**Product:** self-driving hospital disinfection robot with UV-C lamps, dry mist and air cleaners

**Who needs it**
- Cleaning teams who disinfect wards and theatres between patients. Light misses shaded surfaces, so the robot also spreads mist.
- It drives among staff and treats empty rooms.

**Treatment**
- At least 200 W of UV-C lamps, shining all round
- Lamps reach from 550 mm or lower to 1,350 mm or higher
- 1.5 litres of disinfectant on board
- Lamps go out when a person comes near

**Driving**
- 1 m/s, stopping within 0.6 m
- Climbs and holds on a 1:12 ramp, and crosses 10 mm door strips
- One person can push it away when its battery is dead

**Size and supply**
- Turns within a 650 mm circle and travels no taller than 1,450 mm
- 85 kg at most
- 24 V, 470 W in all, 2.5 hours on a charge, recharging itself at a dock

**Knocks**
- 250 N down on the push handle
- A 100 N sideways push at any height should neither damage nor overturn it

**Environment**
- Stray UV-C, peroxide mist, wet wiping

**Making and cost**
- 300 a year
- Build cost €9,000 or less
- We are a small equipment builder working mainly in sheet and bar. No single tool may cost more than €10,000.
- Hospital technicians change lamps, filters and battery with hand tools.

The designer's answer:

**Getting light to 1,350 mm from a 1,450 mm robot**

The two heights conflict. A 25 W germicidal tube is 437 mm long, and with play and two holders it takes 466 mm. Two of these stacked from 460 mm up reach 1,392 mm. The mist outlet belongs on top, to throw all round, and needs about 280 mm more. That makes 1,670 mm, so a fixed column is 220 mm too tall. The upper lamps and the mist head therefore ride on a neck that sinks into the body. A 530 mm stroke gives 1,840 mm at work and 1,310 mm on the move.

Eight tubes would make 200 W, but they don't divide evenly round a column. I take nine: three in the neck and two in each of three body bays. The bays face 60, 180 and 300 degrees from the front, and the neck tubes face the gaps between them. That leaves 120 and 240 degrees for two air cleaners, and the front for the lift, the camera and the power and stop buttons.

Bare tubes would be broken in corridors. Hinged doors would swing into the room and shade the light. So each bay is a carrier that revolves, with tubes and mirror on one side and the door on the other. Half a turn opens it.

**A round base that turns on the spot**

The base is 534 mm across, or 555 mm over the bumpers. Two driven wheels stand on its middle line, with three casters at each end. Driving at one end would swing the other end outside the circle. Eight wheels can't all touch an uneven floor, so the driven ones are sprung, with 10 mm of travel down and 12 mm up. Each tyre presses with about 185 N, roughly half the weight in all.

The ramp sets the torque. At 76 kg, to be safe, the slope asks 62 N and rolling about 15 N. On an 85 mm wheel radius that is 3.3 N m a wheel. The hub motors give 5 N m, and 10 at peak. A geared motor would have to lie inboard, where only 45 mm remains between wheel carrier and battery. The axle is hollow for the leads. Under 185 N, 39.5 mm out from its clamp, it sees 19 MPa.

A spring-applied brake of 4 N m on each wheel gives 94 N together. That holds the ramp, and stays under the 111 N that the tyres can grip on a damp floor. A momentary button lifts the brakes for pushing. With a dead battery, a latching pull knob does it through two cables.

The battery, 11.5 kg, lies between the wheels, 96 mm above the floor. It stores 25.6 V x 50 Ah = 1,280 Wh.

**Lift and carriers**

The neck and full head weigh about 11 kg, so 108 N. A belt lift would need a brake. A Tr18 x 4 screw has a lead angle of 4.6 degrees, less than its friction angle, so it holds by itself. Lifting the rated 300 N takes about 0.6 N m, and the gearmotor gives 1.1. At 450 rpm the neck rises 30 mm/s and is up in 18 seconds.

Two 15 mm profile rails guide it. With 100 N at the top, some 910 mm above the carriage's middle, 91 N m falls on blocks 88 mm apart, or about 520 N a block. Blocks of this size carry over 10 kN. All the screw's force passes through a load cell, so that the lift can reverse when it meets something.

A worm gearmotor turns each carrier and holds it without power. The carrier's rated 2 N m is 26 N at the door's edge, 76 mm out, and its peak of 3 N m is 39 N, but the worm keeps a trapped hand trapped, so reversing on a rise in current must be added.

**Mist, drips and UV**

A compressor and spray jets would be heavy and loud. I use nine piezo mesh discs of 2 W, 40 degrees apart, each fed by a wick. Tank, lid and nozzles are polypropylene, which stands peroxide and can be welded. Spills collect in a tray round the tank lid, drain to a gutter in the shoulder, and go by hose past the electronics to the floor.

Six radars look out through the head's bowl, so the bowl has to be plastic. Their contacts are in series with the lamps' enable lines. A person, a dead radar or a broken lead puts out every tube. A contact stuck closed doesn't, so each must be tested before a run.

**What €10,000 a tool and 300 a year allow**

Injection moulds for covers half a metre across are ruled out. Skirt, base cover, shoulder, panel, bowl and dome are thermoformed ABS, with draft and rounded corners. The front and service halves of the base cover are cut from one forming. Shells and doors are flat ABS bent hot. The white and grey covers are painted against UV. Moulds are kept for hand-sized pieces used in numbers, such as nozzles, pods and filter drawers.

The frame is laser-cut: a 4 mm steel bottom plate, a 5 mm aluminium deck and two 6 mm aluminium rings, joined by posts cut to length. Mirrors are polished aluminium, which reflects UV-C well. One turned bearing housing serves in seven places.

The handle is 24 x 14 mm aluminium bar. Half of 250 N, 207 mm from the nearest screw, is 26 N m a side and under 25 MPa of bending at the hole. The two screws a side are only 20 mm apart, so each place sees up to about 1.4 kN of shear. A spring pin round each screw takes it.

**Leads, assembly and service**

An energy chain feeds the neck. The bay tubes' leads pass through the carriers' hollow lower pivots. I build upward: wheels and casters on the bottom plate, skirt, then the deck with lift and electronics. Lower ring, air cleaners, neck and lamp carriers follow, then top ring, shells and head. The battery and the base covers go on last.

Two screws free each half of the base cover. With the rear half, the contact block and a stop removed, the battery slides out over the skirt. Tubes come out with a quarter turn, and the filter drawers are held by magnets.

**Check against the brief**

- UV-C power: met, 225 W. Each tube sees over 70 degrees to either side, where 60 close the circle.
- Lamp heights: met, 475 to 1,539 mm. There is a dark gap from 912 to 1,102 mm, which reflected light and mist must cover; the dose there is to be measured.
- Disinfectant: met. The tank holds about 1.6 litres to the brim.
- Lamps out near people: to be tested all round, in furnished rooms.
- Speed: met, 1 m/s at 112 rpm.
- Stopping: met on the level by calculation, 0.40 m at 76 kg, and just under 0.5 m with 90 ms for signals and coils. Missed down the ramp at full speed: 94 - 62 = 32 N is left, which may need 1.3 m. So the computer holds it to 0.6 m/s there, by the ramps marked on its map and the inertial unit's tilt. From that speed it stops in 13.7 J / 32 N = 0.43 m, or 0.48 m with signals and coils. Brakes 8% weak would miss 0.6 m, so their least torque must be guaranteed or the speed lowered.
- Ramp: met, 94 N of brake against 62 N of slope, and 118 N of rated drive against 77 N with rolling.
- Door strips: missed from rest on a damp floor. The apron clears 15 mm, but at a 10 mm edge the 50 mm front casters, under 158 N, ask 158 x 20 / 15 = 211 N, and the tyres grip 111. Larger casters must be drawn, and a run-up tested.
- Pushing with a dead battery: met by the pull knob as drawn (15 N on the level, 77 up the ramp); once it has feet, the neck and then the feet must first be brought in by hand.
- Turning circle: met as drawn, 581 mm over the handle; open for the wider base that the sideways push asks for.
- Travelling height: met, 1,310 mm.
- Mass: met as drawn. The budget is 70 kg, and the parts add up to nearer 75. Feet, wider base, larger casters and any larger pack must fit in the 10 kg left, and ramp and stopping are to be worked out again with them.
- Supply: 24 V met. The 470 W budget is to be measured.
- Running time: met with a new pack if the 470 W holds, 1,280 / 470 = 2.7 hours. An 8% loss of capacity uses up the margin, so the pack must grow unless the measured draw is lower.
- Docking: contacts and beacon receiver are fitted; to be tested.
- Handle: met by calculation for bar (25 of 170 MPa), the screws' pins in bending (150 of over 1,000) and tipping; the top ring under it is to be tested. The load tips with 26 N m, against 57 from the 317 N left on the casters.
- Sideways push: overturning is missed. The casters stand 141 mm to the side, so 70 kg rights it with at most 97 N m, and 100 N above about 1 m tips it. Filling the 650 mm circle would add under 50 mm, where a push at 1.84 m asks for 268. So I won't release it without feet more than 268 mm out on every side, which come down before the neck rises and lift only after it has sunk; with a dead battery, neck and feet must both work by hand. On the move the casters must support it more than 191 mm out (100 N x 1.31 m / 687 N), so the base must grow and they must stand nearer its rim; whether the circle has room for that is still to be drawn. The lean on the sprung wheels adds to both figures, and the 100 N push is to be tested with the neck up and down. Damage is to be tested. The model doesn't have these changes yet: it still has the narrower base and caster positions, no feet, and no way to work the neck by hand.
- UV, peroxide and wiping: to be tested on painted samples, and on the bare plastics, among them the nozzle pods, the stop button's cup and the filler cap.
- Cost: not costed, nor any tool quoted; both come before release. Formed covers, self-locking drives and repeated pieces serve it. The tool limit shaped every cover.
- Service with hand tools: met for tubes, drawers and battery, with two hex keys and a blade. The mist filter lies under the tank and needs a quicker way in.

Other weak spots: the neck has 3.5 mm all round in the top ring, and lean may use about 3 of it. If they touch in the 100 N push, the hole must grow. The lift may press with some 220 N before its current limit acts, so we test the load cell's reversal on every robot before it leaves. The board must also check the cell before each stroke. The air cleaners move too little air to do more than help.

design.py (build123d, millimetres) builds the pieces and their assembly, and ends with product, the parts list, where each made piece names the folder of its shop programs. Its other words: bodies: what moves as one, the first standing still; joins: how the copies of a body hold; joints: a tree, each at 0 in the pose drawn; holds_by: the pair that keeps a setting, or hand, or load; stops: copies that meet at the end of a range; couples: gears, screws, belts and cables; rolls: how it runs on the floor; springs: their two ends; cables: drawn only; order: each copy with the way it comes from, and how far; show: about six seconds of the product at work; along: threaded on before the wire is fixed; yearly: how many are made in a year; spec: the ratings, loads, sizes and flows of such a product; drives: what moves each axis; tools: tool points with their payload; unit: two parts of one bought reducer or screw. Part 1 of 5:

FILE: design.py
"""Hospital disinfection robot: UV-C tubes in three revolving bays and a lifting neck, dry mist head, two plasma air cleaners."""
import functools
import math

from build123d import *


# The front is -y. Angles round the body count from the front toward +x. Covers and shells have their origin on the floor, under the axis.
# A corner of an outline is (x, y), (x, y, radius) or (x, y, -chamfer).

# ---- Base, outside
WALL = 3
BASE_R, BODY_R = 267, 216
SKIRT_Z, BAND_Z, COVER_Z = 40, 94, 134
SEAM_Z, SEAM_GAP = 367, 0.3  # base cover and the two shells butt here, against the lower ring's edge
COVER_SCREWS, COVER_SCREW_Z = (-84, 84, 96, -96), 205  # either half of the base cover comes off by two screws
INTAKE_Z, INTAKE_H, INTAKE_DEPTH = range(256, 296, 8), 4, 13  # the slots of the air cleaners' intakes
MAIN_SWITCH_AT, MAIN_SWITCH_R, MAIN_SWITCH, MAIN_SWITCH_HOLE = 142, 235, (40, 40, 45), 25
BAND_R, BAND_LAP = BASE_R - WALL - 0.3, 8
BAND_HALF = 156  # behind this the band comes off with the service cover, and lets the battery out
CLIFFS, CLIFF_Z, CLIFF_D, CLIFF_DIP = (30, 90, 150, -30, -90, -150), 114, 16, 18  # these watch the floor all round, 350 outside the base
LOOKOUT_X, LOOKOUT_Z = 58, 277  # two more look out of the lidar's slot, at the floor 840 ahead of the front caster; it stops in 470
FLANGE_R, FLANGE_SCREW_R = 225, 233
FLANGE_SCREWS = (20, 38, 90, 142, 160, -160, -142, -90, -38, -20)
FLANGE_SLOT, SKIRT_WASHER = (8, 5), (4.3, 9, 0.8)  # radial slots take up the shrinkage of apron and skirt and keep them centred
APRON_WALL, PAINT_ROOM = 2.5, 0.1
APRON = [(247, 15), (243, SKIRT_Z, 4), (0, SKIRT_Z)]
SKIRT = [(0, SKIRT_Z), (BASE_R - 1.5, SKIRT_Z, 10), (BASE_R, BAND_Z)]
COVER = [(BASE_R, COVER_Z), (BASE_R - 2, 228, 45), (BODY_R + 1, 305, 80), (BODY_R, SEAM_Z)]
BUMPER_R, BUMPER_Z, BUMPER_H, BUMPER_HALF = 277.5, 64, 21, 57
SLOT_Z, SLOT_H, SLOT_HALF, SLOT_END_R, SLOT_PATH_R = 238, 28, 70, 50, 280
HOOD_R, HOOD_AT = 117, (0, -140, 236)

# ---- Body, outside
SHELL_TOP, SHOULDER_Z = 1088, 1104
INNER_R = BODY_R - WALL
BAYS, BAY_HALF, BAY_Z, BAY_TOP = (60, 180, 300), 21, 377, 1005
AIRS, HATCH_TOP, GAP = (120, 240), 448, 1.5
DOOR_HALF, HATCH_HALF, RING_HALF = BAY_HALF - 1.4, BAY_HALF - 0.4, 179.95
VENT_Z, VENT_D, VENT_PITCH, VENT_STEP, VENT_COLUMNS, VENT_ROWS = 482, 4, 10, 2.6, 13, 9
DISH_Z, NECK_HOLE_R, GUTTER_R, GUTTER_W = 1053, 91.5, 112, 16  # the dish that the head sinks into has a drained gutter for its floor
LIP_Z, LIP_HOLE_R, WIPER_R, WIPER_T = DISH_Z + 6, 93, 99, 4  # the lip between gutter and neck
SEAM_TAB, SEAM_TABS, TAB_R, TAB_T = (3.8, 118), range(398, 1020, 126), INNER_R - 0.05, 2  # half the angle, length; the tabs lap behind the shells' seams
CORNER_KEY, CORNER_KEYS, CORNER_KEY_SEAT = (2.4, 30), (87.5, -87.5), 5.5  # the front shell's lower corners stand in notches of the lower ring
SHOULDER = [(310, 960), (BODY_R - 7.3, SHOULDER_Z, 14), (128, SHOULDER_Z, 8), (GUTTER_R + GUTTER_W / 2, DISH_Z, 2), (GUTTER_R - GUTTER_W / 2, DISH_Z, 2),
            (GUTTER_R - GUTTER_W / 2 - 2, LIP_Z, 4), (0, LIP_Z)]
NOSE = [(263, 971), (193, 1092, 15), (120, SHOULDER_Z + 0.5)]  # forward, up
NOSE_TIP, NOSE_WIDE, NOSE_NARROW = 252, 114, 91
STOP_AT, STOP_LEAN, STOP_HOLE = (0, -221, 1043.6), 60, 56
STOP_WELL, STOP_SEAT, STOP_KNOB = 52, 10, 30
PANEL_Z, PANEL_HALF, PANEL_CORNER, PANEL_BACK = 486, 121, 100, 181
PANEL_CROWN = 200  # the face is swept about an upright this far behind the axis
PANEL_FACE = [(211, 440), (231, 555, 150), (231, 720, 1500), (257, 1100)]  # forward, up
PANEL_RIM, PANEL_SLOPE, PANEL_EDGE = 13, 20, 9
PANEL_ROOM = 0.3  # on its outside, for the formed wall's scatter and the paint
PANEL_SCREWS = [(29.5, 725), (24.5, 533)]  # angle, height
BUTTON_AT, BUTTON_LEAN, BUTTON_HOLE, CAMERA_Z, CAMERA_SLOT = (0, -244.1, 912), 94, 19.2, 665, (15, 80)
BEZEL_W, BEZEL_H, BEZEL_SPIGOT = 5, 2.5, 1.5  # the raised rim round the camera's slot
HANDLE_Z, HANDLE_AT, HANDLE_H, HANDLE_W, HANDLE_R = 1044, 107, 24, 14, 228
HANDLE_LEAD, HANDLE_RUN, HANDLE_SCREW = 36, 75, 10
HANDLE_SLEEVE, HANDLE_PIN, HANDLE_PIN_SEAT = (14, 1.5, 11), (10, 1, 28), 8  # across, wall, length
RELEASE_Z = 1068  # the button at the rear that lifts the brakes while it is held

# ---- Neck and head, raised
STROKE = 530
NECK_R, SLEEVE_WALL, NECK_TOP = 88, 1.5, 1562
SLEEVE_SCREW, SLEEVE_HOLE, SLEEVE_SINK = 35, 3.6, 6.4
NECK_LAMPS, WINDOW_HALF, WINDOW_Z, WINDOW_TOP = (0, 120, 240), 26, 1088, 1548
HEAD_R, HEAD_WALL, RING_Z, RING_TOP, BOWL_LAP, DOME_LAP = 195, 2.5, 1724, 1751, 5, 3
RING_R = HEAD_R - HEAD_WALL - 0.32
BOWL = [(0, NECK_TOP), (NECK_R, NECK_TOP, 3.5), (NECK_R + 1.5, 1604, 40), (HEAD_R - 0.8, 1693, 45), (HEAD_R, RING_Z)]
DOME_TOP, TOP_Z, CAP_R = 1812, 1840, 70
DOME = [(HEAD_R, RING_TOP), (HEAD_R - 0.6, 1765, 12), (84, DOME_TOP, 120), (0, DOME_TOP)]
PODS, POD_AT, POD_LONG, POD_WIDE = range(20, 360, 40), 135, 76, 68
POD_Z, POD_TOP, POD_SLOPE, POD_WALL, POD_DRAFT, POD_BORE, POD_EDGE = 1762, 1803, 22, 2, 1.5, 32, 4.5

# ---- Stock and fasteners
PITCH = {3: 0.5, 4: 0.7, 5: 0.8, 6: 1}
CLEAR = {3: 3.4, 4: 4.5, 5: 5.5, 6: 6.6}
STANDOFF_D, CLINCH_D = {3: 4.2, 4: 7.1}, {4: 5.4, 5: 6.4}
BEARING_6001, BEARING_6003, BEARING_PRESS = (12, 28, 8), (17, 35, 10), 0.01  # the seats of standing outer rings are M7
WHEEL_BEARING_PRESS = 0.03  # the turning outer rings in the warm hubs sit in P7; these bearings have C3 clearance
DOWEL_D, DOWEL_L = 3, 10
DOWEL_SLOT = (5, DOWEL_D + 0.02)
EDGE_BREAK = 0.3  # on the cut edges of pieces that are too large for the tumbler
UPRIGHT = (Align.CENTER, Align.CENTER, Align.MIN)
HANGING = (Align.CENTER, Align.CENTER, Align.MAX)
FLIP = Rot(0, 180, 0)
# A hat bracket is (half the width inside, height inside, half the length over its feet, breadth, thickness).

# ---- Chassis
PLATE_Z, PLATE_T, PLATE_R = SKIRT_Z + WALL, 4, 254
PLATE_TOP = PLATE_Z + PLATE_T
DECK_T, DECK_R = 5, 253
DECK_TOP = SLOT_Z
DECK_Z = DECK_TOP - DECK_T
# Three casters at each end swivel 2 mm inside the apron; trailing inward, they stand 141 to the side and 179 fore and aft
CASTER_AT, CASTER_R, CASTER_WELL_R = (-54, 0, 54), 197, 45
CASTER_H, CASTER_D, CASTER_TRAIL, CASTER_HOLES = 70, 50, 18, 19
STOOL_T, STOOL_W, STOOL_PAD, STOOL_FOOT_AT, STOOL_FOOT_R = 8, 52, 56, 32, (180, 214)
STOOL_SPACER = (14, 3.5, CASTER_H - PLATE_TOP)  # across, wall, length
STOOL_TOP = CASTER_H + STOOL_T
POST_D, POST_AT, POST_R = 16, 42, 200
BATTERY, BATTERY_Y, BATTERY_Z, BATTERY_PLAY = (180, 280, 130), 55, 96, 2
BATTERY_PAD, PAD_FITTED = (56, 20, 6), 4  # sponge pads at both ends and on top hold a pack that is 2 mm over or under size
BATTERY_FRONT, BATTERY_REAR, BATTERY_TOP = BATTERY_Y - BATTERY[1] / 2, BATTERY_Y + BATTERY[1] / 2, BATTERY_Z + BATTERY[2]
BATTERY_RAIL_X, BATTERY_RAIL_Y, BATTERY_RAIL_L, BATTERY_RAIL_T, BATTERY_RAIL_SCREWS = 70, 30, 200, 1.5, (57, 80)
STRAP_W, STRAP_T = 60, 3
STRAP_SCREWS, STRAP_TOP_SCREWS = ([(x, BATTERY_FRONT + y) for x in (-20, 20)] for y in (-19, 9))
BATTERY_STOP_T, BATTERY_STOP_SCREWS = 3, [(-20, 224), (20, 224)]
CONTACT_X, CONTACT_Z, CONTACT_D, CONTACT_BLOCK, CONTACT_Y, CONTACT_SCREW, RECEIVER_D = 27.5, 114, 16, (84, 20, 52), 242, 14, 10
BATTERY_PLUGS, BATTERY_PLUG_Z, BUMPER_LEAD, FLOOR_LIGHT_LEAD, FLOOR_LIGHT_R = (-50, 0, 50), 56, 15, 27, 250
SPEAKER_AT, AIR_SENSOR_AT = (0, 100), (0, 35)

# ---- Drive wheels and suspension. Along a wheel's axle, 0 is the middle of the tyre and + is outward
WHEEL_X, WHEEL_R, TYRE_W, HUB_R = 200, 85, 40, 70
WHEEL_WELL = (WHEEL_X + TYRE_W / 2 + 3, 82)
HUB_MOUTH, HUB_FLOOR, HUB_BORE_R, HUB_SCREW_R, HUB_RELIEF, END_PLATE_T = -14, 13, 61, 65.5, 0.4, 4
STATOR_Z, STATOR_R, STATOR_W, INNER_BEARING_Z, SEAL_Z = -7, 54.3, 18, -25, -31
AXLE_END, AXLE_D, AXLE_FLAT, AXLE_FLAT_L, AXLE_OUTLET = -67, 16, 7, 24, -15.5
WAVE_WASHER, WAVE_FREE, WAVE_FITTED = (17.3, 22, 0.25), 0.9, 0.6  # bore, outside, strip
OUTLET_D, OUTLET_L, OUTLET_LEAN, OUTLET_SPOT, OUTLET_BEND = 6, 10, 60, 8, 9  # the leads' outlet starts on a spot face, and passes clear of the bearing's shoulder
AXLE_BUSH = (5.2, 4, 7.5, 0.8)  # bore, length, flange across and thick
AXLE_OUTLET_PLACE = Pos(0, 0, AXLE_OUTLET) * Rot(0, -OUTLET_LEAN, 0) * Pos(0, 0, OUTLET_L)
ROD_X, ROD_Y, ROD_D, ROD_SPIGOT, ROD_SPIGOT_L, BUSH_D, BUSH_BORE = 148, 45, 12, 9, 3, 16, 12.1
WHEEL_BLOCK, AXLE_SCREW, ROD_WASHER = (25, 120, 50), 6, (6.4, 17, 3)
AXLE_SHOULDER = ROD_X + WHEEL_BLOCK[0] / 2 - WHEEL_X
HUB_BOSS_R, HUB_FLAT, HUB_FLAT_L = 22, 20.5, 10
BRAKE_D, BRAKE_L, BRAKE_SCREW, BRAKE_DISC, BRAKE_DISC_Z = 90, 20, 29, (72, 2.5), -25.5
LEVER_AT, LEVER_L, LEVER_STAY = (-50, 18, -30), 36, 25  # a brake's hand lever: its pivot, its length, and the stay for its Bowden cable
HAND_RELEASE_AT, HAND_RELEASE_R, HAND_RELEASE, HAND_RELEASE_EAR, HAND_RELEASE_HOLE = -MAIN_SWITCH_AT, 226, (30, 32, 45), 22, 50
KNOB_STEM, KNOB_HEAD, KNOB_COLLAR, KNOB_STROKE, BOWDEN_X, BOWDEN_BEND = (8, 31), (20, 4), (14, 10), 12, 98, 30
DROOP, BUMP, WASHER_T, WASHER_BORE = 10, 12, 5, 11.5
DROOP_WASHER_T = WHEEL_R - WHEEL_BLOCK[2] / 2 - DROOP - PLATE_TOP
SPRING_Z = WHEEL_R + WHEEL_BLOCK[2] / 2
# A tyre presses with 185 N, so half the weight is on the driven wheels: 222 N of grip on a dry floor, 111 on a damp one
SPRING_D, SPRING_WIRE, SPRING_COILS, SPRING_FREE, SPRING_FITTED = 24.5, 2.5, 14, 151, DECK_Z - SPRING_Z
GUIDE_TUBE = (18, 2.9, SPRING_FITTED - BUMP - WASHER_T)  # across, wall, length

# ---- On and under the deck
LIDAR_Y, LIDAR_HAT, LIDAR_SCREWS = -203, (33, 45, 55, 56, 2), (46, 18)
SLOT_WALL_Y, SLOT_WALL, SLOT_WALL_SCREWS = -170, [(75, -170), (228, -56)], [(-40, -159), (40, -159)]
COMPUTER_AT, COMPUTER, COMPUTER_HOLES = (0, 150), (130, 110, 50), (50, 61)
DRIVER_AT, DRIVER, DRIVER_HOLES = (-90, 0), (97, 126, 31), (40, 69)
CONTACTOR_AT, FUSE_AT, FUSE_BOX, IMU_AT = (-5, -45), (-5, 48), (44, 56, 36), (-5, 0)
BOARD_AT, BOARD, BOARD_STAND, BOARD_T = (92, 0), (110, 150), 15, 2
BOARD_HOLES = [(side * x, y) for side in (-1, 1) for x, y in ((50, -70), (38, 0), (50, 70))]
DECK_WAYS = [(-112, -104), (112, -104), (112, 104), (-112, 104)]

# ---- Body frame
RING_T, FRAME_R, LOW_RING_Z, TOP_RING_Z = 6, INNER_R - 0.3, 364, 1030
LOW_RING_TOP, TOP_RING_TOP = LOW_RING_Z + RING_T, TOP_RING_Z + RING_T
RING_POSTS, RING_POST_R = range(30, 360, 60), 167
FRAME_POSTS, FRAME_POST = (PANEL_SCREWS[0][0], 145, -145, -PANEL_SCREWS[0][0]), 20
BLOCK_R, BLOCK_H = 202, 20
COVER_BLOCK_T, COVER_BLOCK_SCREWS = 10, (224, 242)
FRONT_FEET, REAR_FEET = (-7, 7), (94.5, 153, -153, -94.5)
FRONT_HOOKS, REAR_HOOKS = (-86, -38, 38, 86), (158, -158)
HANDLE_BLOCK, HANDLE_BLOCK_SCREWS = (60, 19, 19), [(-22, 0), (22, 0)]
HANDLE_BLOCK_R = HANDLE_R - HANDLE_W / 2 - HANDLE_SLEEVE[2] - HANDLE_BLOCK[1] / 2
FRONT_WAYS, SIDE_WAYS, SIDE_WAY_R = [(-55, -187), (55, -187)], (94, 146, -146, -94), 178
DECK_WAY_D, FRONT_WAY_D, SIDE_WAY_D, WAY_D, LEAD_WAY_D = 30, 24, 14, 18, 14

# ---- Lift
MAST_W, MAST_T, MAST_Y, MAST_SCREW = 130, 8, -140, 58
MAST_DOWELS = [(x, MAST_Y - MAST_T / 2) for x in (-40, 40)]
RAIL_X, RAIL_Z, RAIL_L, RAIL_HOLES = 42, 325, 700, range(20, 700, 60)  # HGR15 rail, HGH15CA blocks
RAIL_DOWELS = [(RAIL_X + 7.5 + DOWEL_D / 2, RAIL_Z + z) for z in (50, RAIL_L - 50)]  # the master rail lies against them; the carriage sets the other
RAIL_BLOCKS, RAIL_BLOCK_HOLES, CARRIAGE_Y, CARRIAGE_T, CARRIAGE_W = (887, 975), 13, MAST_Y + 28, 10, 118
BUFFER_H, BUFFER_POST, BUFFERS = 10, 75, [(-45, -104), (45, -104)]
CARRIAGE_Z = DECK_TOP + BUFFER_POST + BUFFER_H + STROKE
FOOT_T, FOOT_TOP = 8, TOP_RING_Z - BUFFER_H
FOOT_Z = FOOT_TOP - FOOT_T
FOOT_SCREW_X, GUSSET_X, GUSSET_DEPTH, GUSSET_SCREWS, GUSSET_TOP_SCREWS = 32, 15, 48, (890, 935), (-93, -64)
SCREW_Y, SCREW_D, LEAD, NUT_D, NUT_SCREW, NUT_L, LOAD_CELL_H = -122, 18, 4, 26, 17, 32, 20
HOUSING_D, HOUSING_T, HOUSING_PILOT, HOUSING_SCREW_R, THRUST_H = 52, 9, 34, 21, 20
MOTOR_HAT, MOTOR_HAT_SCREW, LIFT_MOTOR_SCREW_R = (28, 50, 53, 48, 3), 44, 16
LIFT_SWITCH_AT, SWITCH_POST = (74, -132), 18  # each sees a rail block go by at 1 mm, 5 mm before the buffer
# The chain hangs between the left bay and the air cleaner; with the neck down its loop ends 29 above the lower ring
CHAIN_AT, CHAIN_FIXED_R, CHAIN_BEND, CHAIN_T, CHAIN_LOOP_Z = 88, 101, 48, 15, 672
BALLAST, BALLAST_X, BALLAST_Z, BALLAST_HOLE = (40, 132, 26), (-44, 0, 44), (440, 576, 754), 60
CAMERA_HAT, CAMERA_HAT_SCREW, CAMERA_SCREWS = (22, 52, 44, 30, 2), 35, [(0, -22.5), (0, 22.5)]

# ---- Lamp carriers, about their own axis, open
PIVOT_R, LINER_R, LINER_HALF, LINER_TAB = 180, 82, 101, 40
TUBE_D, TUBE_L, TUBE_PLAY, HOLDER_H, HOLDER_BOSS = 26, 437, 1, 14, 9.5  # G25T8 with G13 caps
LAMP_SPAN = TUBE_L + TUBE_PLAY + 2 * HOLDER_H
BAY_LAMPS, END_T, BAY_FLOOR, SHELF_H, SHELF_T = [(-33, -16), (33, -16)], 3, 388, 72.5, 1.5
BAY_ROOF = BAY_FLOOR + 2 * SHELF_H + LAMP_SPAN
MIRROR, MIRROR_T, MIRROR_TAB, LEAD_HOLE = [(0, 7, 2), (16, 18, 1), (55, 18, 1), (74, -7)], 1, 36, 40
TIES, TIE_D, SHELF_SCREWS = [(-64, 15.5), (64, 15.5)], 8, [(-14, -24), (14, -24)]
PIVOT_SCREW_R, PIVOT_FLANGE, PIVOT_SEAT, PIVOT_FLAT, STOP_R, SWITCH_R = 11.5, 4, 16, 7, 45, 62.5
PIVOT_BORE, PIVOT_PLAY, CABLE_BUSH_L = 8, 1, 30
MODULE, WHEEL_TEETH, PINION_TEETH, GEAR_Z, GEAR_W, GEAR_CHAMFER, BACKLASH = 1, 60, 36, 1017, 8, 1.5, 0.1
PINION_AT, BAY_MOTOR_HOLES = (30, 30, 150), [(x, y) for x in (-14, 24) for y in (-14, 14)]

# ---- Air cleaners
AIR_R, TUNNEL, TUNNEL_SCREW, AIR_FAN, AIR_FAN_HOLE, FAN_H = 150, (50, 77, 69, 92, 1.5), 61, 80, 35.75, 25
SEAL_T, SEAL_FITTED, MAGNET_Z, AIR_PORT = 10, 7.5, 45, (60, 60, 10)
FILTER, DRAWER, DRAWER_BACK = (90, 85, 60), (97, 58, 2), 46.1  # drawer: width, height, wall
DRAWER_CORNER, DRAWER_FILLET = 2.5, DRAWER[2] / 2  # inside radii: the upright corners at the rim, and round the floor
DUCT_R, DUCT_SLOPE, DUCT_W, DUCT_L, DUCT_T, DUCT_SCREWS = 112, 40, 72, 174, 1.5, [(-22, -102), (22, -102)]

# ---- Inside the neck and head
DISC_T, LAMP_R, PORTS, PORT_R, SLEEVE_TAB = 8, 68, (60, 180, 300), 44, 120
SPINE_WALL, SPINE_FLOOR, SPINE_TIP = 2, (18, 46), (37.5, 77)
NECK_WAY, AIR_WAY_D, MIST_FAN, MIST_FAN_HOLE = (0, 68), 56, 60, 25
NECK_SPACER = (12, 3, WINDOW_Z - DISC_T - FOOT_TOP)  # across, wall, length
SEAT_STOCK = 0.5  # machined off the seats of gussets, spacers and spine, so that the neck stands upright and clears the top ring
HEAD_POST_D, HEAD_POST, HEAD_PLATE_T, TANK_R, TANK_SCREW_R, TANK_STAND = 12, 150, 3, 168, 160, 30
HEAD_PLATE_Z = NECK_TOP + HEAD_POST
TANK_WALL, TANK_DEPTH, TANK_RIM, LID_T = 2, 24, 13, 4
LID_Z = HEAD_PLATE_Z + TANK_STAND + TANK_WALL
TANK = [(0, 0), (147, 0, 6), (150, TANK_DEPTH, 3), (TANK_R + 5, TANK_DEPTH, 3), (TANK_R + 7, TANK_DEPTH + TANK_RIM)]
FILLER_D, FILLER_PILOT, FILLER_SPIGOT, FILLER_PITCH, FILLER_SCREW_R, FILLER_TOP = 70, 40, 44, 2, 28.5, 1829
FILLER_FLATS, DOME_SCREW_HOLE = 36, 6  # two flats clock the filler in the lid; the dome floats under its screws until the pods' pegs have placed it
DOME_HOLE, GASKET_T, GASKET_FITTED = FILLER_SPIGOT + 0.6, 2, 1.6
FILLER_SHOULDER = DOME_TOP - HEAD_WALL - GASKET_FITTED
POD_FLANGE, POD_LEDGE, POD_AIR_Z, POD_AIR_D, POD_FILLET = 4, 30, 42, 4, POD_WALL / 2
PEG, PEG_R, PEG_SLOT, PEG_DRAFT = (8, 1.2), 161, (8.3, 5), 0.5
NOZZLE_FLANGE, NOZZLE_SPIGOT, NOZZLE_TUBE, NOZZLE_LEAD, WICK_D, MESH_Z, MESH_SEAT = 33, 28.8, 12, 8.2, 8, 37, 18
GATE_FLAT = 0.6  # on the rim of the nozzle's collar: it keeps the gate's vestige off the pod's bore
MESH_T, MESH_FITTED, NOZZLE_BOSS, RETAINER_BORE, RETAINER_WALL, RETAINER_SKIRT = 2.5, 2.1, 22, 13, 1.2, 2.5
WICK_L, WICK_LEDGE, WICK_COLLAR = 77, 8, 5  # the wick hangs 2 above the tank's floor, on a spring that presses it to the disc with 0.9 N
WICK_SPRING_D, WICK_WIRE, WICK_COILS, WICK_FREE, WICK_FITTED = 10.5, 0.7, 14, 26, 20
RADAR, RADARS, RADAR_R, RADAR_EAR, RADAR_DIP = (30, 24, 24), range(30, 360, 60), 140, 21, 35
MIST_FILTER, MIST_FILTER_FLANGE = (56, 55), 5
MIST_BOARD_R, MIST_BOARD_SCREW_R, MIST_BOARD_STAND, LEVEL_AT = 80, 58, 10, (0, -105)

# ---- Drains. The head's tray empties into the shoulder's gutter, and that onto the floor
SPOUT_D, SPOUT_L, SPOUT_HOLE, HOSE_D, SEAL_WASHER = 8, 22, 8.2, 9, (4.2, 9, 1)
TRAY_DRAIN_AT, BOWL_DRAIN_R, BOWL_DRAIN_Z, GUTTER_DRAIN_AT = 200, 114, 1618, -87
DECK_DRAIN, FLOOR_DRAIN = (-150, 20), (-118, 30)

# ---- Where the boards' plugs stand
PLUGS = {**{f"switch {k + 1}": (48, y) for k, y in enumerate((-7, -33, 45, 32, -46, 19, -20, 6))},
         **{name: (x, 67) for name, x in (("right bay", -33), ("rear bay", -22), ("cleaner 2", -11), ("rear bumper", 0), ("cleaner 1", 11), ("left bay", 22), ("neck", 36))},
         **{name: (x, -67) for name, x in (("right cliffs", -37), ("left cliffs", -23), ("lift", -6), ("front bumper", 10), ("floor light", 24))},
         **{name: (-48, y) for name, y in (("stop", -53), ("ballasts", -37), ("drive supply", -21), ("coil", -6), ("release", 12), ("logic supply", 30), ("computer", 50))},
         "left brake": (48, 58), "right brake": (48, -58), "lookouts": (-29, -44), "hand release": (-33, -34)}
MIST_PLUG_R, MIST_PLUGS = 72, {"level": 0, "radar 1": 40, "light": 80, "radar 2": 120, "supply": 160, "radar 3": 240, "fan": 280}  # the nozzles' plugs stand at the pods' angles


# ---------------------------------------------------------------- helpers

def sin(angle):
    return math.sin(math.radians(angle))


def cos(angle):
    return math.cos(math.radians(angle))


def tan(angle):
    return math.tan(math.radians(angle))


def polar(radius, angle):
    """The point at that angle from the front."""
    return radius * sin(angle), -radius * cos(angle)


def facing(angle, radius=0, z=0):
    """A place whose -y looks outward at that angle."""
    return Rot(0, 0, angle) * Pos(0, -radius, z)


def radial(angle, radius, z):
    """A place whose z points outward at that angle, with y up."""
    return facing(angle, radius, z) * Rot(90, 0, 0)


def grid(x, y):
    return [(-x, -y), (x, -y), (x, y), (-x, y)]


def both(half):
    """An outline from its right half."""
    return half + [(-p[0], *p[1:]) for p in reversed(half) if p[0]]


def outline(corners):
    """The face inside these corners, each rounded or chamfered."""
    points, bends = [Vector(*c[:2]) for c in corners], []
    for before, at, after, corner in zip(points[-1:] + points, points, points[1:] + points[:1], corners):
        radius = corner[2] if len(corner) > 2 else 0
        u, v = (before - at).normalized(), (after - at).normalized()
        half = u.get_angle(v) / 2
        if radius > 0:
            bends.append((at + u * (radius / tan(half)), at + (u + v).normalized() * (radius / sin(half) - radius), at + v * (radius / tan(half))))
        else:
            bends += [(at - u * radius,), (at - v * radius,)]
    edges = []
    for bend, following in zip(bends, bends[1:] + bends[:1]):
        if len(bend) == 3:
            edges.append(Edge.make_three_point_arc(*bend))
        if (following[0] - bend[-1]).length > 1e-6:
            edges.append(Edge.make_line(bend[-1], following[0]))
    face = Face(Wire(edges))
    return face if face.normal_at().Z > 0 else -face


def inset(corners, by):
    """The open line through these corners, moved to its left."""
    points, moved = [Vector(*c[:2]) for c in corners], []
    ways = [(b - a).normalized() for a, b in zip(points, points[1:])]
    for u, v, at, corner in zip(ways[:1] + ways, ways + ways[-1:], points, corners):
        to = at + Vector(-u.Y - v.Y, u.X + v.X) * (by / (1 + u.dot(v)))
        moved.append((to.X, to.Y, corner[2] - by * math.copysign(1, u.cross(v).Z)) if len(corner) > 2 else (to.X, to.Y))
    return moved


def wall_section(corners, wall):
    """An even wall on the left of that line."""
    return outline(corners + inset(corners, wall)[::-1])


def run_on(corners, start=0, end=0):
    """The line through these corners, longer at its ends."""
    def beyond(tip, before, more):
        way = (Vector(*tip[:2]) - Vector(*before[:2])).normalized()
        return tip[0] + way.X * more, tip[1] + way.Y * more
    return [beyond(corners[0], corners[1], start), *corners[1:-1], beyond(corners[-1], corners[-2], end)]


def to_axis(corners):
    """The face between that line and the axis."""
    return outline([(0, c[1]) for c in corners[:1] if abs(c[0]) > 1e-6] + corners + [(0, c[1]) for c in corners[-1:] if abs(c[0]) > 1e-6])


def sector(inner, outer, start, end):
    """A piece of a ring between two angles."""
    arcs = [Edge.make_three_point_arc(*(polar(r, a) for a in angles)) for r, angles in ((outer, (start, (start + end) / 2, end)), (inner, (end, (start + end) / 2, start)))]
    return Face(Wire([arcs[0], Edge.make_line(polar(outer, end), polar(inner, end)), arcs[1], Edge.make_line(polar(inner, start), polar(outer, start))]))


def turned(face):
    """That half section, (radius, height), revolved about z."""
    return Solid.revolve(Plane.XZ * face, 360, Axis.Z)


def window(radius, middle, half, low, high):
    """What a window with radial edges takes out of a round shell."""
    return Solid.extrude(Pos(0, 0, low) * sector(radius - 8, radius + 8, middle - half, middle + half), (0, 0, high - low))


def full_ring(inner, outer):
    """A strip rolled into a ring, with its seam at the rear."""
    return sector(inner, outer, -RING_HALF, RING_HALF)


def placed(place, points):
    """Points of the plan, as they lie when moved to that place."""
    return [tuple((place * Pos(*point)).position)[:2] for point in points]


def circle_of(radius, angles):
    return [polar(radius, a) for a in angles]


def pierce(points, d):
    """Round holes in the sketch that is being drawn."""
    with Locations(*points):
        Circle(d / 2, mode=Mode.SUBTRACT)


def drill(places, d, depth=None):
    """Holes from these places along their -z, in the part that is being built; through, if no depth is given."""
    with Locations(*places):
        if depth:
            Cylinder(d / 2, depth, align=HANGING, mode=Mode.SUBTRACT)
        else:
            Hole(d / 2)


def tap(places, d, depth):
    """Blind tapped holes, with the core hole that runs on under the thread."""
    drill(places, d, depth)
    drill(places, d - PITCH[d], depth + 3 * PITCH[d])


def hat(half, height, reach, breadth, t):
    """A bracket with four bends that stands on its two feet, along x."""
    line = both([(half, height, t), (half, 0, 2 * t), (reach, 0)])
    section = wall_section(line[3:] + line[:3], t)
    return Solid.extrude(Plane.XZ.offset(-breadth / 2) * section, (0, -breadth, 0))


def gear_outline(teeth):
    """Involute teeth, 20 degrees, one of them on +x."""
    pitch = MODULE * teeth / 2
    base, root, tip = pitch * cos(20), pitch - 1.25 * MODULE, pitch + MODULE
    involute = lambda r: math.degrees(math.sqrt(max((r / base) ** 2 - 1, 0)) - math.acos(min(base / r, 1)))
    half = lambda r: 90 / teeth - math.degrees(BACKLASH / 2 / pitch) + involute(pitch) - involute(r)
    at = lambda r, a: (r * cos(a), r * sin(a))
    low, edges = max(base, root + 0.3), []
    for middle in (360 * k / teeth for k in range(teeth)):
        flank = [[at(r, middle + side * half(r)) for r in (low, pitch, tip)] for side in (-1, 1)]
        foot = half(low) + math.degrees(0.2 / root)
        edges += [Edge.make_line(at(root, middle - foot), flank[0][0]), Edge.make_three_point_arc(*flank[0]), Edge.make_line(flank[0][2], flank[1][2]),
                  Edge.make_three_point_arc(*flank[1][::-1]), Edge.make_line(flank[1][0], at(root, middle + foot)),
                  Edge.make_line(at(root, middle + foot), at(root, middle + 360 / teeth - foot))]
    return Face(Wire(edges))


# ---------------------------------------------------------------- places that several pieces share

SIDES = [Rot(0, 0, 0), Rot(0, 0, 180)]
AXLES = [side * Pos(WHEEL_X, 0, WHEEL_R) * Rot(0, 90, 0) for side in SIDES]
RODS = [point for side in SIDES for point in placed(side, [(ROD_X, -ROD_Y), (ROD_X, ROD_Y)])]
PIVOTS = [facing(a, PIVOT_R) for a in BAYS]
BAY_MOTORS = [pivot * Rot(0, 0, a) * Pos(MODULE * (WHEEL_TEETH + PINION_TEETH) / 2, 0) for pivot, a in zip(PIVOTS, PINION_AT)]
BAY_SWITCHES = [pivot * Rot(0, 0, a) * Pos(0, SWITCH_R) for pivot in PIVOTS for a in (-90, 90)]
CLEANERS = [facing(a, AIR_R) for a in AIRS]
HANDLE_ENDS = [facing(HANDLE_AT), facing(-HANDLE_AT)]
HANDLE_BLOCKS = [facing(a, HANDLE_BLOCK_R) for a in (HANDLE_AT, -HANDLE_AT)]
LIFT = Pos(0, SCREW_Y)
MAST_FRONT, MAST_BACK = Pos(0, MAST_Y - MAST_T) * Rot(90, 0, 0), Pos(0, MAST_Y) * Rot(90, 0, 0) * Rot(0, 180, 0)
STOP_PLACE, BUTTON_PLACE = Pos(STOP_AT) * Rot(STOP_LEAN, 0, 0), Pos(BUTTON_AT) * Rot(BUTTON_LEAN, 0, 0)
BUMPER_LEADS = [radial(BUMPER_LEAD + a, BASE_R + 0.5, BUMPER_Z + BUMPER_H / 2) for a in (0, 180)]
CLIFF_PLACES, RELEASE_PLACE = [radial(a, BAND_R, CLIFF_Z) for a in CLIFFS], radial(180, BODY_R, RELEASE_Z)
LOOKOUTS = [radial(0, -SLOT_WALL_Y, LOOKOUT_Z) * Pos(x, 0) for x in (LOOKOUT_X, -LOOKOUT_X)]
MAIN_SWITCH_PLACE, HAND_RELEASE_PLACE = facing(MAIN_SWITCH_AT, MAIN_SWITCH_R, DECK_Z) * FLIP, facing(HAND_RELEASE_AT, HAND_RELEASE_R, DECK_Z) * FLIP
HAND_RELEASE_SCREWS = placed(HAND_RELEASE_PLACE, [(-HAND_RELEASE_EAR, 0), (HAND_RELEASE_EAR, 0)])
KNOB_PLACE, LEVER_PLACE = radial(0, 0, DECK_Z - COVER_SCREW_Z), Pos(LEVER_AT) * Rot(0, -90, 0)  # in the hand release, and on the axle
TRAY_DRAIN, BOWL_DRAIN, GUTTER_DRAIN = polar(TANK_SCREW_R, TRAY_DRAIN_AT), polar(BOWL_DRAIN_R, TRAY_DRAIN_AT), polar(GUTTER_R, GUTTER_DRAIN_AT)
COVER_LEAN = math.degrees(math.atan2(COVER[0][0] - COVER[1][0], COVER[1][1] - COVER[0][1]))
COVER_SCREW_R = BASE_R - (COVER_SCREW_Z - COVER_Z) * tan(COVER_LEAN)
COVER_BLOCK_POINTS = [polar(r, a) for a in COVER_SCREWS for r in COVER_BLOCK_SCREWS]
BATTERY_RAILS = [Pos(0, BATTERY_RAIL_Y) * side for side in SIDES]
BATTERY_RAIL_POINTS = placed(BATTERY_RAILS[0], grid(*BATTERY_RAIL_SCREWS))
BRAKE_SCREWS, NUT_SCREWS = [(0, -BRAKE_SCREW), (0, BRAKE_SCREW)], [(-NUT_SCREW, 0), (NUT_SCREW, 0)]
DUCT_POINTS = [point for a in AIRS for point in placed(facing(a), DUCT_SCREWS)]
SLEEVE_SCREWS = [a + side * SLEEVE_SCREW for a in NECK_LAMPS for side in (-1, 1)]
RADAR_SCREWS = [point for a in RADARS for point in placed(facing(a, RADAR_R), [(-RADAR_EAR, 0), (RADAR_EAR, 0)])]
HOUSING_SCREWS, PIVOT_SCREWS = circle_of(HOUSING_SCREW_R, NECK_LAMPS), circle_of(PIVOT_SCREW_R, NECK_LAMPS)
THRUST_DOWELS = circle_of(HOUSING_SCREW_R, (-60, 60))
DECK_DOWELS = MAST_DOWELS + placed(LIFT, THRUST_DOWELS)
FLANGE_POINTS, FLANGE_Z = circle_of(FLANGE_SCREW_R, FLANGE_SCREWS), SKIRT_Z - APRON_WALL - PAINT_ROOM
HUB_SCREWS = circle_of(HUB_SCREW_R, range(0, 360, 60))
MAST_SCREWS = [(x, MAST_Y - MAST_T / 2) for x in (-MAST_SCREW, MAST_SCREW)]
FRAME_POST_POINTS = circle_of(FRAME_R - FRAME_POST / 2, FRAME_POSTS)
STOOL_CASTERS, STOOL_POSTS = circle_of(CASTER_R, CASTER_AT), circle_of(POST_R, (-POST_AT, POST_AT))
STOOL_FEET = [polar(r, a) for a in (-STOOL_FOOT_AT, STOOL_FOOT_AT) for r in STOOL_FOOT_R]
CASTERS, DECK_POSTS, STOOL_SCREWS = ([point for side in SIDES for point in placed(side, points)] for points in (STOOL_CASTERS, STOOL_POSTS, STOOL_FEET))
CONTACT_SCREWS = [(x, CONTACT_Y) for x in (-CONTACT_SCREW, CONTACT_SCREW)]
LIDAR_HAT_SCREWS = [(x, LIDAR_Y) for x in (-LIDAR_SCREWS[0], LIDAR_SCREWS[0])]
MOTOR_HAT_SCREWS = [(x, SCREW_Y) for x in (-MOTOR_HAT_SCREW, MOTOR_HAT_SCREW)]
LIFT_MOTOR_SCREWS = circle_of(LIFT_MOTOR_SCREW_R, range(45, 360, 90))
TUNNEL_SCREWS = [point for at in CLEANERS for point in placed(at, [(-TUNNEL_SCREW, 0), (TUNNEL_SCREW, 0)])]
AIR_FAN_SCREWS, MIST_FAN_SCREWS = grid(AIR_FAN_HOLE, AIR_FAN_HOLE)[::2], grid(MIST_FAN_HOLE, MIST_FAN_HOLE)
CARRIAGE_SCREWS = [(x + dx, z + dz) for x in (-RAIL_X, RAIL_X) for z in RAIL_BLOCKS for dx, dz in grid(RAIL_BLOCK_HOLES, RAIL_BLOCK_HOLES)]
GUSSET_POINTS = [(x, z) for x in (-GUSSET_X, GUSSET_X) for z in GUSSET_SCREWS]
FOOT_SCREWS = [(x, CARRIAGE_Y + CARRIAGE_T / 2) for x in (-FOOT_SCREW_X, FOOT_SCREW_X)] + [(x, y) for x in (-GUSSET_X, GUSSET_X) for y in GUSSET_TOP_SCREWS]
RAIL_SCREWS = [(x, RAIL_Z + z) for x in (-RAIL_X, RAIL_X) for z in RAIL_HOLES]
BALLASTS = [(x, z) for z in BALLAST_Z for x in BALLAST_X]
BALLAST_SCREWS = [(x, z + dz) for x, z in BALLASTS for dz in (-BALLAST_HOLE, BALLAST_HOLE)]
CHAIN_ENDS = [facing(CHAIN_AT, CHAIN_FIXED_R), facing(CHAIN_AT, CHAIN_FIXED_R - 2 * CHAIN_BEND)]
TOP_WAYS = [polar(180, 123), polar(192, 240)]
LEAD_WAYS = [Pos(x, MIRROR[1][1], z) * Rot(-90, 0, 0) for x in (-MIRROR_TAB, MIRROR_TAB) for z in (LEAD_HOLE, BAY_ROOF - BAY_FLOOR - LEAD_HOLE)]
CHAIN_EARS = [(-17, 0), (17, 0)]
# Small units with two ears: where they stand, and the ears' distance from their middle
FLOOR_UNITS, MAIN_SWITCH_EAR = [(Pos(SPEAKER_AT), 31), (Pos(AIR_SENSOR_AT), 24)], 28
MAIN_SWITCH_SCREWS = placed(MAIN_SWITCH_PLACE, [(-MAIN_SWITCH_EAR, 0), (MAIN_SWITCH_EAR, 0)])
DECK_UNITS = [(CONTACTOR_AT, 28), (FUSE_AT, 28), (IMU_AT, 21)]
FLOOR_UNIT_SCREWS = [point for at, ear in FLOOR_UNITS for point in placed(at, [(-ear, 0), (ear, 0)])]
DECK_UNIT_SCREWS = [(x + dx, y) for (x, y), ear in DECK_UNITS for dx in (-ear, ear)] + placed(Pos(COMPUTER_AT), grid(*COMPUTER_HOLES)) + placed(Pos(DRIVER_AT), grid(*DRIVER_HOLES))
BOARD_SCREWS = placed(Pos(BOARD_AT), BOARD_HOLES)
BOWL_HOLES = [((0, 0), AIR_WAY_D), (NECK_WAY, WAY_D + 4), *((p, HEAD_POST_D + 1) for p in circle_of(PORT_R, PORTS)), *((p, 5) for p in MIST_FAN_SCREWS), *((p, 22) for p in circle_of(LAMP_R - 5, NECK_LAMPS))]


# ---------------------------------------------------------------- base covers

def floor_opening():
    """The open middle of apron and skirt, with room for the wheels and casters."""
    with BuildSketch() as opening:
        Circle(FLANGE_R)
        RectangleRounded(2 * WHEEL_WELL[0], 2 * WHEEL_WELL[1], 12)
        with Locations(*CASTERS):
            Circle(CASTER_WELL_R - 3)
    return opening.sketch


def flange_slots(angles=FLANGE_SCREWS):
    with BuildSketch() as slots:
        with Locations(*round_at(angles, FLANGE_SCREW_R, 0)):
            SlotOverall(*FLANGE_SLOT, rotation=90)
    return slots.sketch


def make_apron():
    with BuildPart() as apron:
        add(turned(wall_section(run_on(APRON, start=2), APRON_WALL)))
        split(bisect_by=Plane.XY.offset(APRON[0][1]))
        extrude(floor_opening(), amount=BAND_Z, mode=Mode.SUBTRACT)
        extrude(flange_slots(), amount=BAND_Z, mode=Mode.SUBTRACT)
    return apron.part


def make_skirt():
    with BuildPart() as skirt:
        add(turned(wall_section(run_on(SKIRT, end=2), WALL)))
        split(bisect_by=Plane.XY.offset(BAND_Z), keep=Keep.BOTTOM)
        extrude(floor_opening(), amount=BAND_Z, mode=Mode.SUBTRACT)
        extrude(flange_slots(), amount=BAND_Z, mode=Mode.SUBTRACT)
        drill([polar(FLOOR_LIGHT_R, FLOOR_LIGHT_LEAD)], 5)
        drill(BUMPER_LEADS, 5, 7)
    return skirt.part


def make_band():
    with BuildPart() as band:
        with BuildSketch(Plane.XY.offset(BAND_Z - BAND_LAP)):
            add(sector(BAND_R - WALL, BAND_R, -BAND_HALF, BAND_HALF))
        extrude(amount=COVER_Z - BAND_Z + 2 * BAND_LAP)
        drill(CLIFF_PLACES, CLIFF_D + 0.2, 6)
    return band.part


def make_rear_band():
    """Bonded to the service cover; the charging contacts and the dock's receiver look through it"""
    with BuildPart() as band:
        with BuildSketch(Plane.XY.offset(BAND_Z + SEAM_GAP)):
            add(sector(BAND_R - WALL, BAND_R, BAND_HALF + 0.1, 359.9 - BAND_HALF))
        extrude(amount=COVER_Z + BAND_LAP - BAND_Z - SEAM_GAP)
        drill([radial(180 + math.degrees(x / BAND_R), BAND_R + 1, CONTACT_Z) for x in (-CONTACT_X, 0, CONTACT_X)], CONTACT_D + 2, 6)
    return band.part


def make_bumper():
    """Safety edge: a rubber profile with a contact strip in it."""
    top = BUMPER_Z + BUMPER_H
    with BuildPart() as bumper:
        with BuildSketch(Plane.XZ.rotated((0, 0, -90 - BUMPER_HALF))):
            add(outline([(BASE_R - 0.8, BUMPER_Z), (BUMPER_R, BUMPER_Z, 5), (BUMPER_R, top, 5), (BASE_R - 0.22, top)]))
        revolve(axis=Axis.Z, revolution_arc=2 * BUMPER_HALF)
    return bumper.part


def cover_body(less, past=2):
    """The base cover as a solid, with the hood over the lidar."""
    with BuildPart() as body:
        add(turned(to_axis(inset(run_on(COVER, past, past), less))))
        with Locations(Pos(HOOD_AT) * Rot(0, 0, 90)):
            Sphere(HOOD_R - less)
    return body.part


def whole_cover():
    """The base cover as it is formed, before it is cut in two."""
    with BuildPart() as cover:
        add(cover_body(0))
        add(cover_body(WALL, 4), mode=Mode.SUBTRACT)
        with BuildSketch(Plane.XY.offset(COVER_Z)):
            Circle(BUMPER_R)
        extrude(amount=SEAM_Z - SEAM_GAP - COVER_Z, mode=Mode.INTERSECT)
    return cover.part


def cover_screws(angles):
    """On the base cover's outside, square to it."""
    return [radial(a, COVER_SCREW_R, COVER_SCREW_Z) * Rot(-COVER_LEAN, 0, 0) for a in angles]


def intake_slots(angle):
    """For each slot of an air intake, the middle of its arc and the height of its lower edge."""
    (low_r, low_z, _), (high_r, high_z, _) = COVER[1:3]
    return [(*polar(low_r + (high_r - low_r) * (z - low_z) / (high_z - low_z) + SLOT_END_R - INTAKE_DEPTH, angle), z) for z in INTAKE_Z]


def make_base_cover():
    """The front half, with the lidar's slot. It meets the rear half in a hairline at each side"""
    with BuildPart() as cover:
        add(whole_cover())
        split(bisect_by=Plane.XZ.offset(SEAM_GAP / 2))
        with BuildSketch(Plane.XY.offset(SLOT_Z)):
            SlotArc(Edge.make_three_point_arc(*(polar(SLOT_PATH_R, a) for a in (-SLOT_HALF, 0, SLOT_HALF))), 2 * SLOT_END_R)
        extrude(amount=SLOT_H, mode=Mode.SUBTRACT)
        drill(cover_screws(COVER_SCREWS[:2]), CLEAR[4], 5)
    return cover.part


def make_service_cover():
    """The rear half, with an air intake under each cleaner."""
    with BuildPart() as cover:
        add(whole_cover())
        split(bisect_by=Plane.XZ.offset(-SEAM_GAP / 2), keep=Keep.BOTTOM)
        with Locations(*[slot for a in AIRS for slot in intake_slots(a)]):
            Cylinder(SLOT_END_R, INTAKE_H, align=UPRIGHT, mode=Mode.SUBTRACT)
        drill(cover_screws(COVER_SCREWS[2:]), CLEAR[4], 5)
        drill(cover_screws([MAIN_SWITCH_AT]), MAIN_SWITCH_HOLE, 6)
        drill(cover_screws([HAND_RELEASE_AT]), HAND_RELEASE_HOLE, 6)
    return cover.part


def make_cover_block():
    """Hangs under the deck and takes a screw of the base cover. Drawn lying: x runs out from the axis, y up"""
    low, high, inner = COVER_SCREW_Z - 8, COVER_SCREW_Z + 8, COVER_BLOCK_SCREWS[0] - 7
    face = lambda z: (COVER_SCREW_R - WALL - 0.06 - (z - COVER_SCREW_Z) * tan(COVER_LEAN), z)
    with BuildPart() as block:
        with BuildSketch():
            add(outline([(inner, DECK_Z), (inner, high, 5), (COVER_BLOCK_SCREWS[1], low, 5), face(low), face(high), (DECK_R - 1, DECK_Z)]))
        extrude(amount=COVER_BLOCK_T)
        tap([Pos(r, DECK_Z, COVER_BLOCK_T / 2) * Rot(-90, 0, 0) for r in COVER_BLOCK_SCREWS], 4, 9)
        tap([Pos(*face(COVER_SCREW_Z - WALL * sin(COVER_LEAN)), COVER_BLOCK_T / 2) * Rot(0, 0, COVER_LEAN) * Rot(0, 90, 0)], 4, 11)
    return block.part


# ---------------------------------------------------------------- body covers

def panel_screws(radius):
    return [radial(side * a, radius, z) for a, z in PANEL_SCREWS for side in (-1, 1)]


def handle_screws(radius, z):
    return [radial(a, radius, z) * Pos(x, 0) for a in (HANDLE_AT, -HANDLE_AT) for x in (-HANDLE_SCREW, HANDLE_SCREW)]

def make_front_shell():
    with BuildPart() as shell:
        with BuildSketch(Plane.XY.offset(SEAM_Z)):
            add(sector(INNER_R, BODY_R, -90, 90))
        extrude(amount=SHELL_TOP - SEAM_Z)
        add([window(BODY_R, a, BAY_HALF, BAY_Z, BAY_TOP) for a in BAYS[::2]], mode=Mode.SUBTRACT)
        # Behind the grey panel: the way to the camera and the buttons
        add([window(BODY_R, 0, 19, 580, 945), window(BODY_R, 0, 12, 975, SHELL_TOP), window(BODY_R, 0, 30.5, TOP_RING_TOP + 1, SHELL_TOP)], mode=Mode.SUBTRACT)
        drill(panel_screws(BODY_R + 1), CLEAR[3], 6)
    return shell.part


def vent_holes():
    """Angle and height of each hole in one air outlet, whose corners are left off."""
    return [((i - VENT_COLUMNS // 2) * VENT_STEP, VENT_Z + k * VENT_PITCH) for i in range(VENT_COLUMNS) for k in range(VENT_ROWS) if i % (VENT_COLUMNS - 1) or k % (VENT_ROWS - 1)]


def make_rear_shell():
    with BuildPart() as shell:
        with BuildSketch(Plane.XY.offset(SEAM_Z)):
            add(sector(INNER_R, BODY_R, 90, 270))
        extrude(amount=SHELL_TOP - SEAM_Z)
        add([window(BODY_R, BAYS[1], BAY_HALF, BAY_Z, BAY_TOP), *(window(BODY_R, a, BAY_HALF, BAY_Z, HATCH_TOP) for a in AIRS)], mode=Mode.SUBTRACT)
        drill([radial(air + a, BODY_R + 1, z) * Rot(0, 0, z) for air in AIRS for a, z in vent_holes()], VENT_D, 6)
        drill([radial(a + side * math.degrees(HANDLE_SCREW / BODY_R), BODY_R + 1, HANDLE_Z) for a in (HANDLE_AT, -HANDLE_AT) for side in (-1, 1)], HANDLE_SLEEVE[0] + 1, 6)
        drill([RELEASE_PLACE], BUTTON_HOLE, 6)
    return shell.part


def shell_tab(half, length):
    with BuildPart() as tab:
        with BuildSketch():
            add(sector(TAB_R - TAB_T, TAB_R, -half, half))
        extrude(amount=length)
    return tab.part


def make_seam_tab():
    """Bonded to the front and the rear shell by turns, so that neither edge of a seam can leave the other"""
    return shell_tab(*SEAM_TAB)


def make_corner_key():
    """Bonded to the front shell, and thin enough to pass the bay's liner with it"""
    return shell_tab(*CORNER_KEY)


def make_hatch():
    """The filter drawer's front; a blade in the wider gap above it pulls it open."""
    with BuildPart() as hatch:
        with BuildSketch(Plane.XY.offset(BAY_Z + GAP)):
            add(sector(INNER_R, BODY_R, -HATCH_HALF, HATCH_HALF))
        extrude(amount=HATCH_TOP - BAY_Z - 3 * GAP)
    return hatch.part


def make_door():
    with BuildPart() as door:
        with BuildSketch(Plane.XY.offset(BAY_Z + 2)):
            add(sector(INNER_R, BODY_R, -DOOR_HALF, DOOR_HALF))
        extrude(amount=BAY_TOP - BAY_Z - 4)
    return door.part


def under_nose(less):
    """All that lies under the sloping nose, or that far inside it."""
    line = inset(run_on(NOSE, 60, 60), less)
    side = outline([(-f, *rest) for f, *rest in line] + [(300, line[-1][1]), (300, 0), (-line[0][0], 0)])
    return Solid.extrude(Plane.YZ.offset(-300) * side, (600, 0, 0))


def shoulder_body(less):
    """The shoulder as a solid, before it is trimmed."""
    with BuildPart() as body:
        add(turned(to_axis(inset(SHOULDER, less))))
        add(under_nose(less), mode=Mode.INTERSECT)
    return body.part


def shoulder_plan():
    """The shoulder's edge from above: the body's circle and the nose."""
    with BuildSketch() as plan:
        Circle(BODY_R)
        add(outline(both([(0, -NOSE_TIP - 4, 420), (NOSE_NARROW, 9 - NOSE_TIP, 12), (NOSE_WIDE, -175)])))
        fillet(plan.vertices().filter_by(lambda v: v.Y < -150 and abs(math.hypot(v.X, v.Y) - BODY_R) < 0.01), 6)
    return plan.sketch


def make_shoulder():
    with BuildPart() as shoulder:
        add(shoulder_body(0))
        add(shoulder_body(WALL), mode=Mode.SUBTRACT)
        extrude(Pos(0, 0, 978) * shoulder_plan(), amount=200, mode=Mode.INTERSECT)
        drill([(0, 0, SHOULDER_Z)], 2 * LIP_HOLE_R, 60)
        drill([(*point, SHOULDER_Z) for point in circle_of(GUTTER_R, BAYS)], 5, 60)
        drill([(*GUTTER_DRAIN, SHOULDER_Z)], SPOUT_HOLE, 60)
        drill([STOP_PLACE * Pos(0, 0, 1)], STOP_HOLE, 6)
    return shoulder.part


def panel_plan(less):
    """The grey panel's edge from the front, or a line that far inside it."""
    half, low = PANEL_HALF - less, PANEL_Z + less
    return outline(both([(half, low, PANEL_CORNER - less), (half, 1200)]))


def panel_crown(less):
    """All that lies behind the grey panel's face, or that far inside it."""
    return Pos(0, PANEL_CROWN) * Rot(0, 0, 90) * turned(to_axis(inset([(f + PANEL_CROWN, *rest) for f, *rest in PANEL_FACE], less)))


def panel_body(less):
    """The grey panel as a solid: a crowned wedge with sloping cheeks, on its flange."""
    foot = INNER_R * cos(30)
    with BuildPart() as body:
        for forward in (150, 270):
            with BuildSketch(Plane.XZ.offset(forward)):
                add(panel_plan(PANEL_RIM + (forward - foot) * tan(PANEL_SLOPE) + less / cos(PANEL_SLOPE)))
        loft(ruled=True)
        add(panel_crown(less), mode=Mode.INTERSECT)
        fillet(body.edges().filter_by(lambda e: max(v.Y for v in e.vertices()) < -195 and min(v.Z for v in e.vertices()) < 1090 and all(abs((e @ t).X) > 60 or (e @ t).Z < 530 for t in (0, 0.5, 1))), PANEL_EDGE - less)
        with Locations(Pos(0, 0, 440) * Rot(0, 0, 90)):
            Cylinder(BODY_R + WALL - less, 660, align=UPRIGHT)
        add(under_nose(WALL + PANEL_ROOM + less), mode=Mode.INTERSECT)
        if less < WALL:
            fillet(body.edges().filter_by(lambda e: NOSE[0][1] < min(v.Z for v in e.vertices()) < 1080 and max(v.Y for v in e.vertices()) < -NOSE[1][0]), WALL - less)
    return body.part


def camera_slot(more):
    """The camera's slot from the front, or a line that far outside it."""
    with BuildSketch() as slot:
        with Locations((0, CAMERA_Z)):
            SlotOverall(CAMERA_SLOT[1] + 2 * more, CAMERA_SLOT[0] + 2 * more, rotation=90)
    return slot.sketch


def panel_openings():
    with BuildSketch() as openings:
        add(camera_slot(BEZEL_SPIGOT + 0.2))
        with Locations((0, STOP_AT[2] + 16)):
            RectangleRounded(64, 90, 8)  # under the nose, for the stop button
    return openings.sketch


def make_panel():
    with BuildPart() as panel:
        add(panel_body(0))
        add(panel_body(WALL), mode=Mode.SUBTRACT)
        extrude(Plane.XZ.offset(PANEL_BACK) * panel_plan(0), amount=100, mode=Mode.INTERSECT)
        split(bisect_by=Plane.XY.offset(SHELL_TOP - 9), keep=Keep.BOTTOM)
        extrude(Plane.XZ * panel_openings(), amount=300, mode=Mode.SUBTRACT)
        drill(panel_screws(BODY_R + WALL + 1), CLEAR[3], 6)
        drill([BUTTON_PLACE * Pos(0, 0, 1)], BUTTON_HOLE, 6)
    return panel.part


def make_camera_bezel():
    """Its spigot is bonded into the grey panel."""
    face = PANEL_FACE[1][0]
    with BuildPart() as bezel:
        extrude(Plane.XZ.offset(face) * camera_slot(BEZEL_W), amount=BEZEL_H)
        fillet(bezel.faces().sort_by(Axis.Y)[0].edges(), 1.5)
        add(panel_crown(-PANEL_ROOM), mode=Mode.SUBTRACT)
        extrude(Plane.XZ.offset(face - 2) * camera_slot(BEZEL_SPIGOT), amount=BEZEL_H + 1)
        extrude(Plane.XZ * camera_slot(0), amount=300, mode=Mode.SUBTRACT)
        chamfer(bezel.faces().sort_by(Axis.Y)[0].inner_wires()[0].edges(), 1)
    return bezel.part


def handle_line():
    """The right half of the handle's middle line: its end, where the bow starts, and the bow's radius."""
    end, start = ((facing(HANDLE_AT, HANDLE_R) * Pos(along, 0)).position for along in (-HANDLE_LEAD, HANDLE_RUN))
    return end, start, start.X / sin(HANDLE_AT)


def make_handle():
    end, start, radius = handle_line()
    with BuildPart() as handle:
        with BuildLine() as line:
            Line(end, start)
            RadiusArc(start, (-start.X, start.Y), -radius)
            Line((-start.X, start.Y), (-end.X, end.Y))
        with BuildSketch(Plane(end, x_dir=(0, 0, 1), z_dir=start - end)):
            RectangleRounded(HANDLE_H, HANDLE_W, 4)
        sweep(path=line.line)
        with Locations(*handle_screws(HANDLE_R + HANDLE_W / 2, 0)):
            CounterSinkHole(HANDLE_PIN[0] / 2, 6.75, HANDLE_W + 1, 90)
    return handle.part


def make_handle_pad():
    with BuildPart() as pad:
        with BuildSketch(Plane.XZ.offset(BODY_R - 10)):
            RectangleRounded(2 * HANDLE_LEAD + 8, HANDLE_H + 6, 5)
        extrude(amount=HANDLE_R - HANDLE_W / 2 - BODY_R + 10)
        Cylinder(BODY_R, 50, rotation=(0, 0, 90), mode=Mode.SUBTRACT)
        drill([radial(0, HANDLE_R, 0) * Pos(x, 0) for x in (-HANDLE_SCREW, HANDLE_SCREW)], HANDLE_SLEEVE[0] + 0.5, 20)
    return pad.part


# ---------------------------------------------------------------- neck and head covers

def sleeve_screws(radius):
    return [radial(a, radius, z - DISC_T / 2) * Rot(0, 0, 45) for z in (WINDOW_Z, NECK_TOP) for a in SLEEVE_SCREWS]


def sleeve_blank():
    """The sleeve as it leaves the rolls."""
    with BuildPart() as sleeve:
        with BuildSketch(Plane.XY.offset(FOOT_TOP - 5)):
            add(full_ring(NECK_R - SLEEVE_WALL, NECK_R))
        extrude(amount=NECK_TOP - FOOT_TOP + 5)
        # Two tabs are left standing; they key it to the foot
        add([window(NECK_R, a, half - 6, FOOT_TOP - 6, FOOT_TOP) for a, half in ((0, SLEEVE_TAB), (180, 180 - SLEEVE_TAB))], mode=Mode.SUBTRACT)
        add([window(NECK_R, a, WINDOW_HALF, WINDOW_Z, WINDOW_TOP) for a in NECK_LAMPS], mode=Mode.SUBTRACT)
    return sleeve.part


def make_sleeve():
    with BuildPart() as sleeve:
        add(sleeve_blank())
        with Locations(*sleeve_screws(NECK_R)):
            CounterSinkHole(SLEEVE_HOLE / 2, SLEEVE_SINK / 2, SLEEVE_WALL + 1, 90)
    return sleeve.part
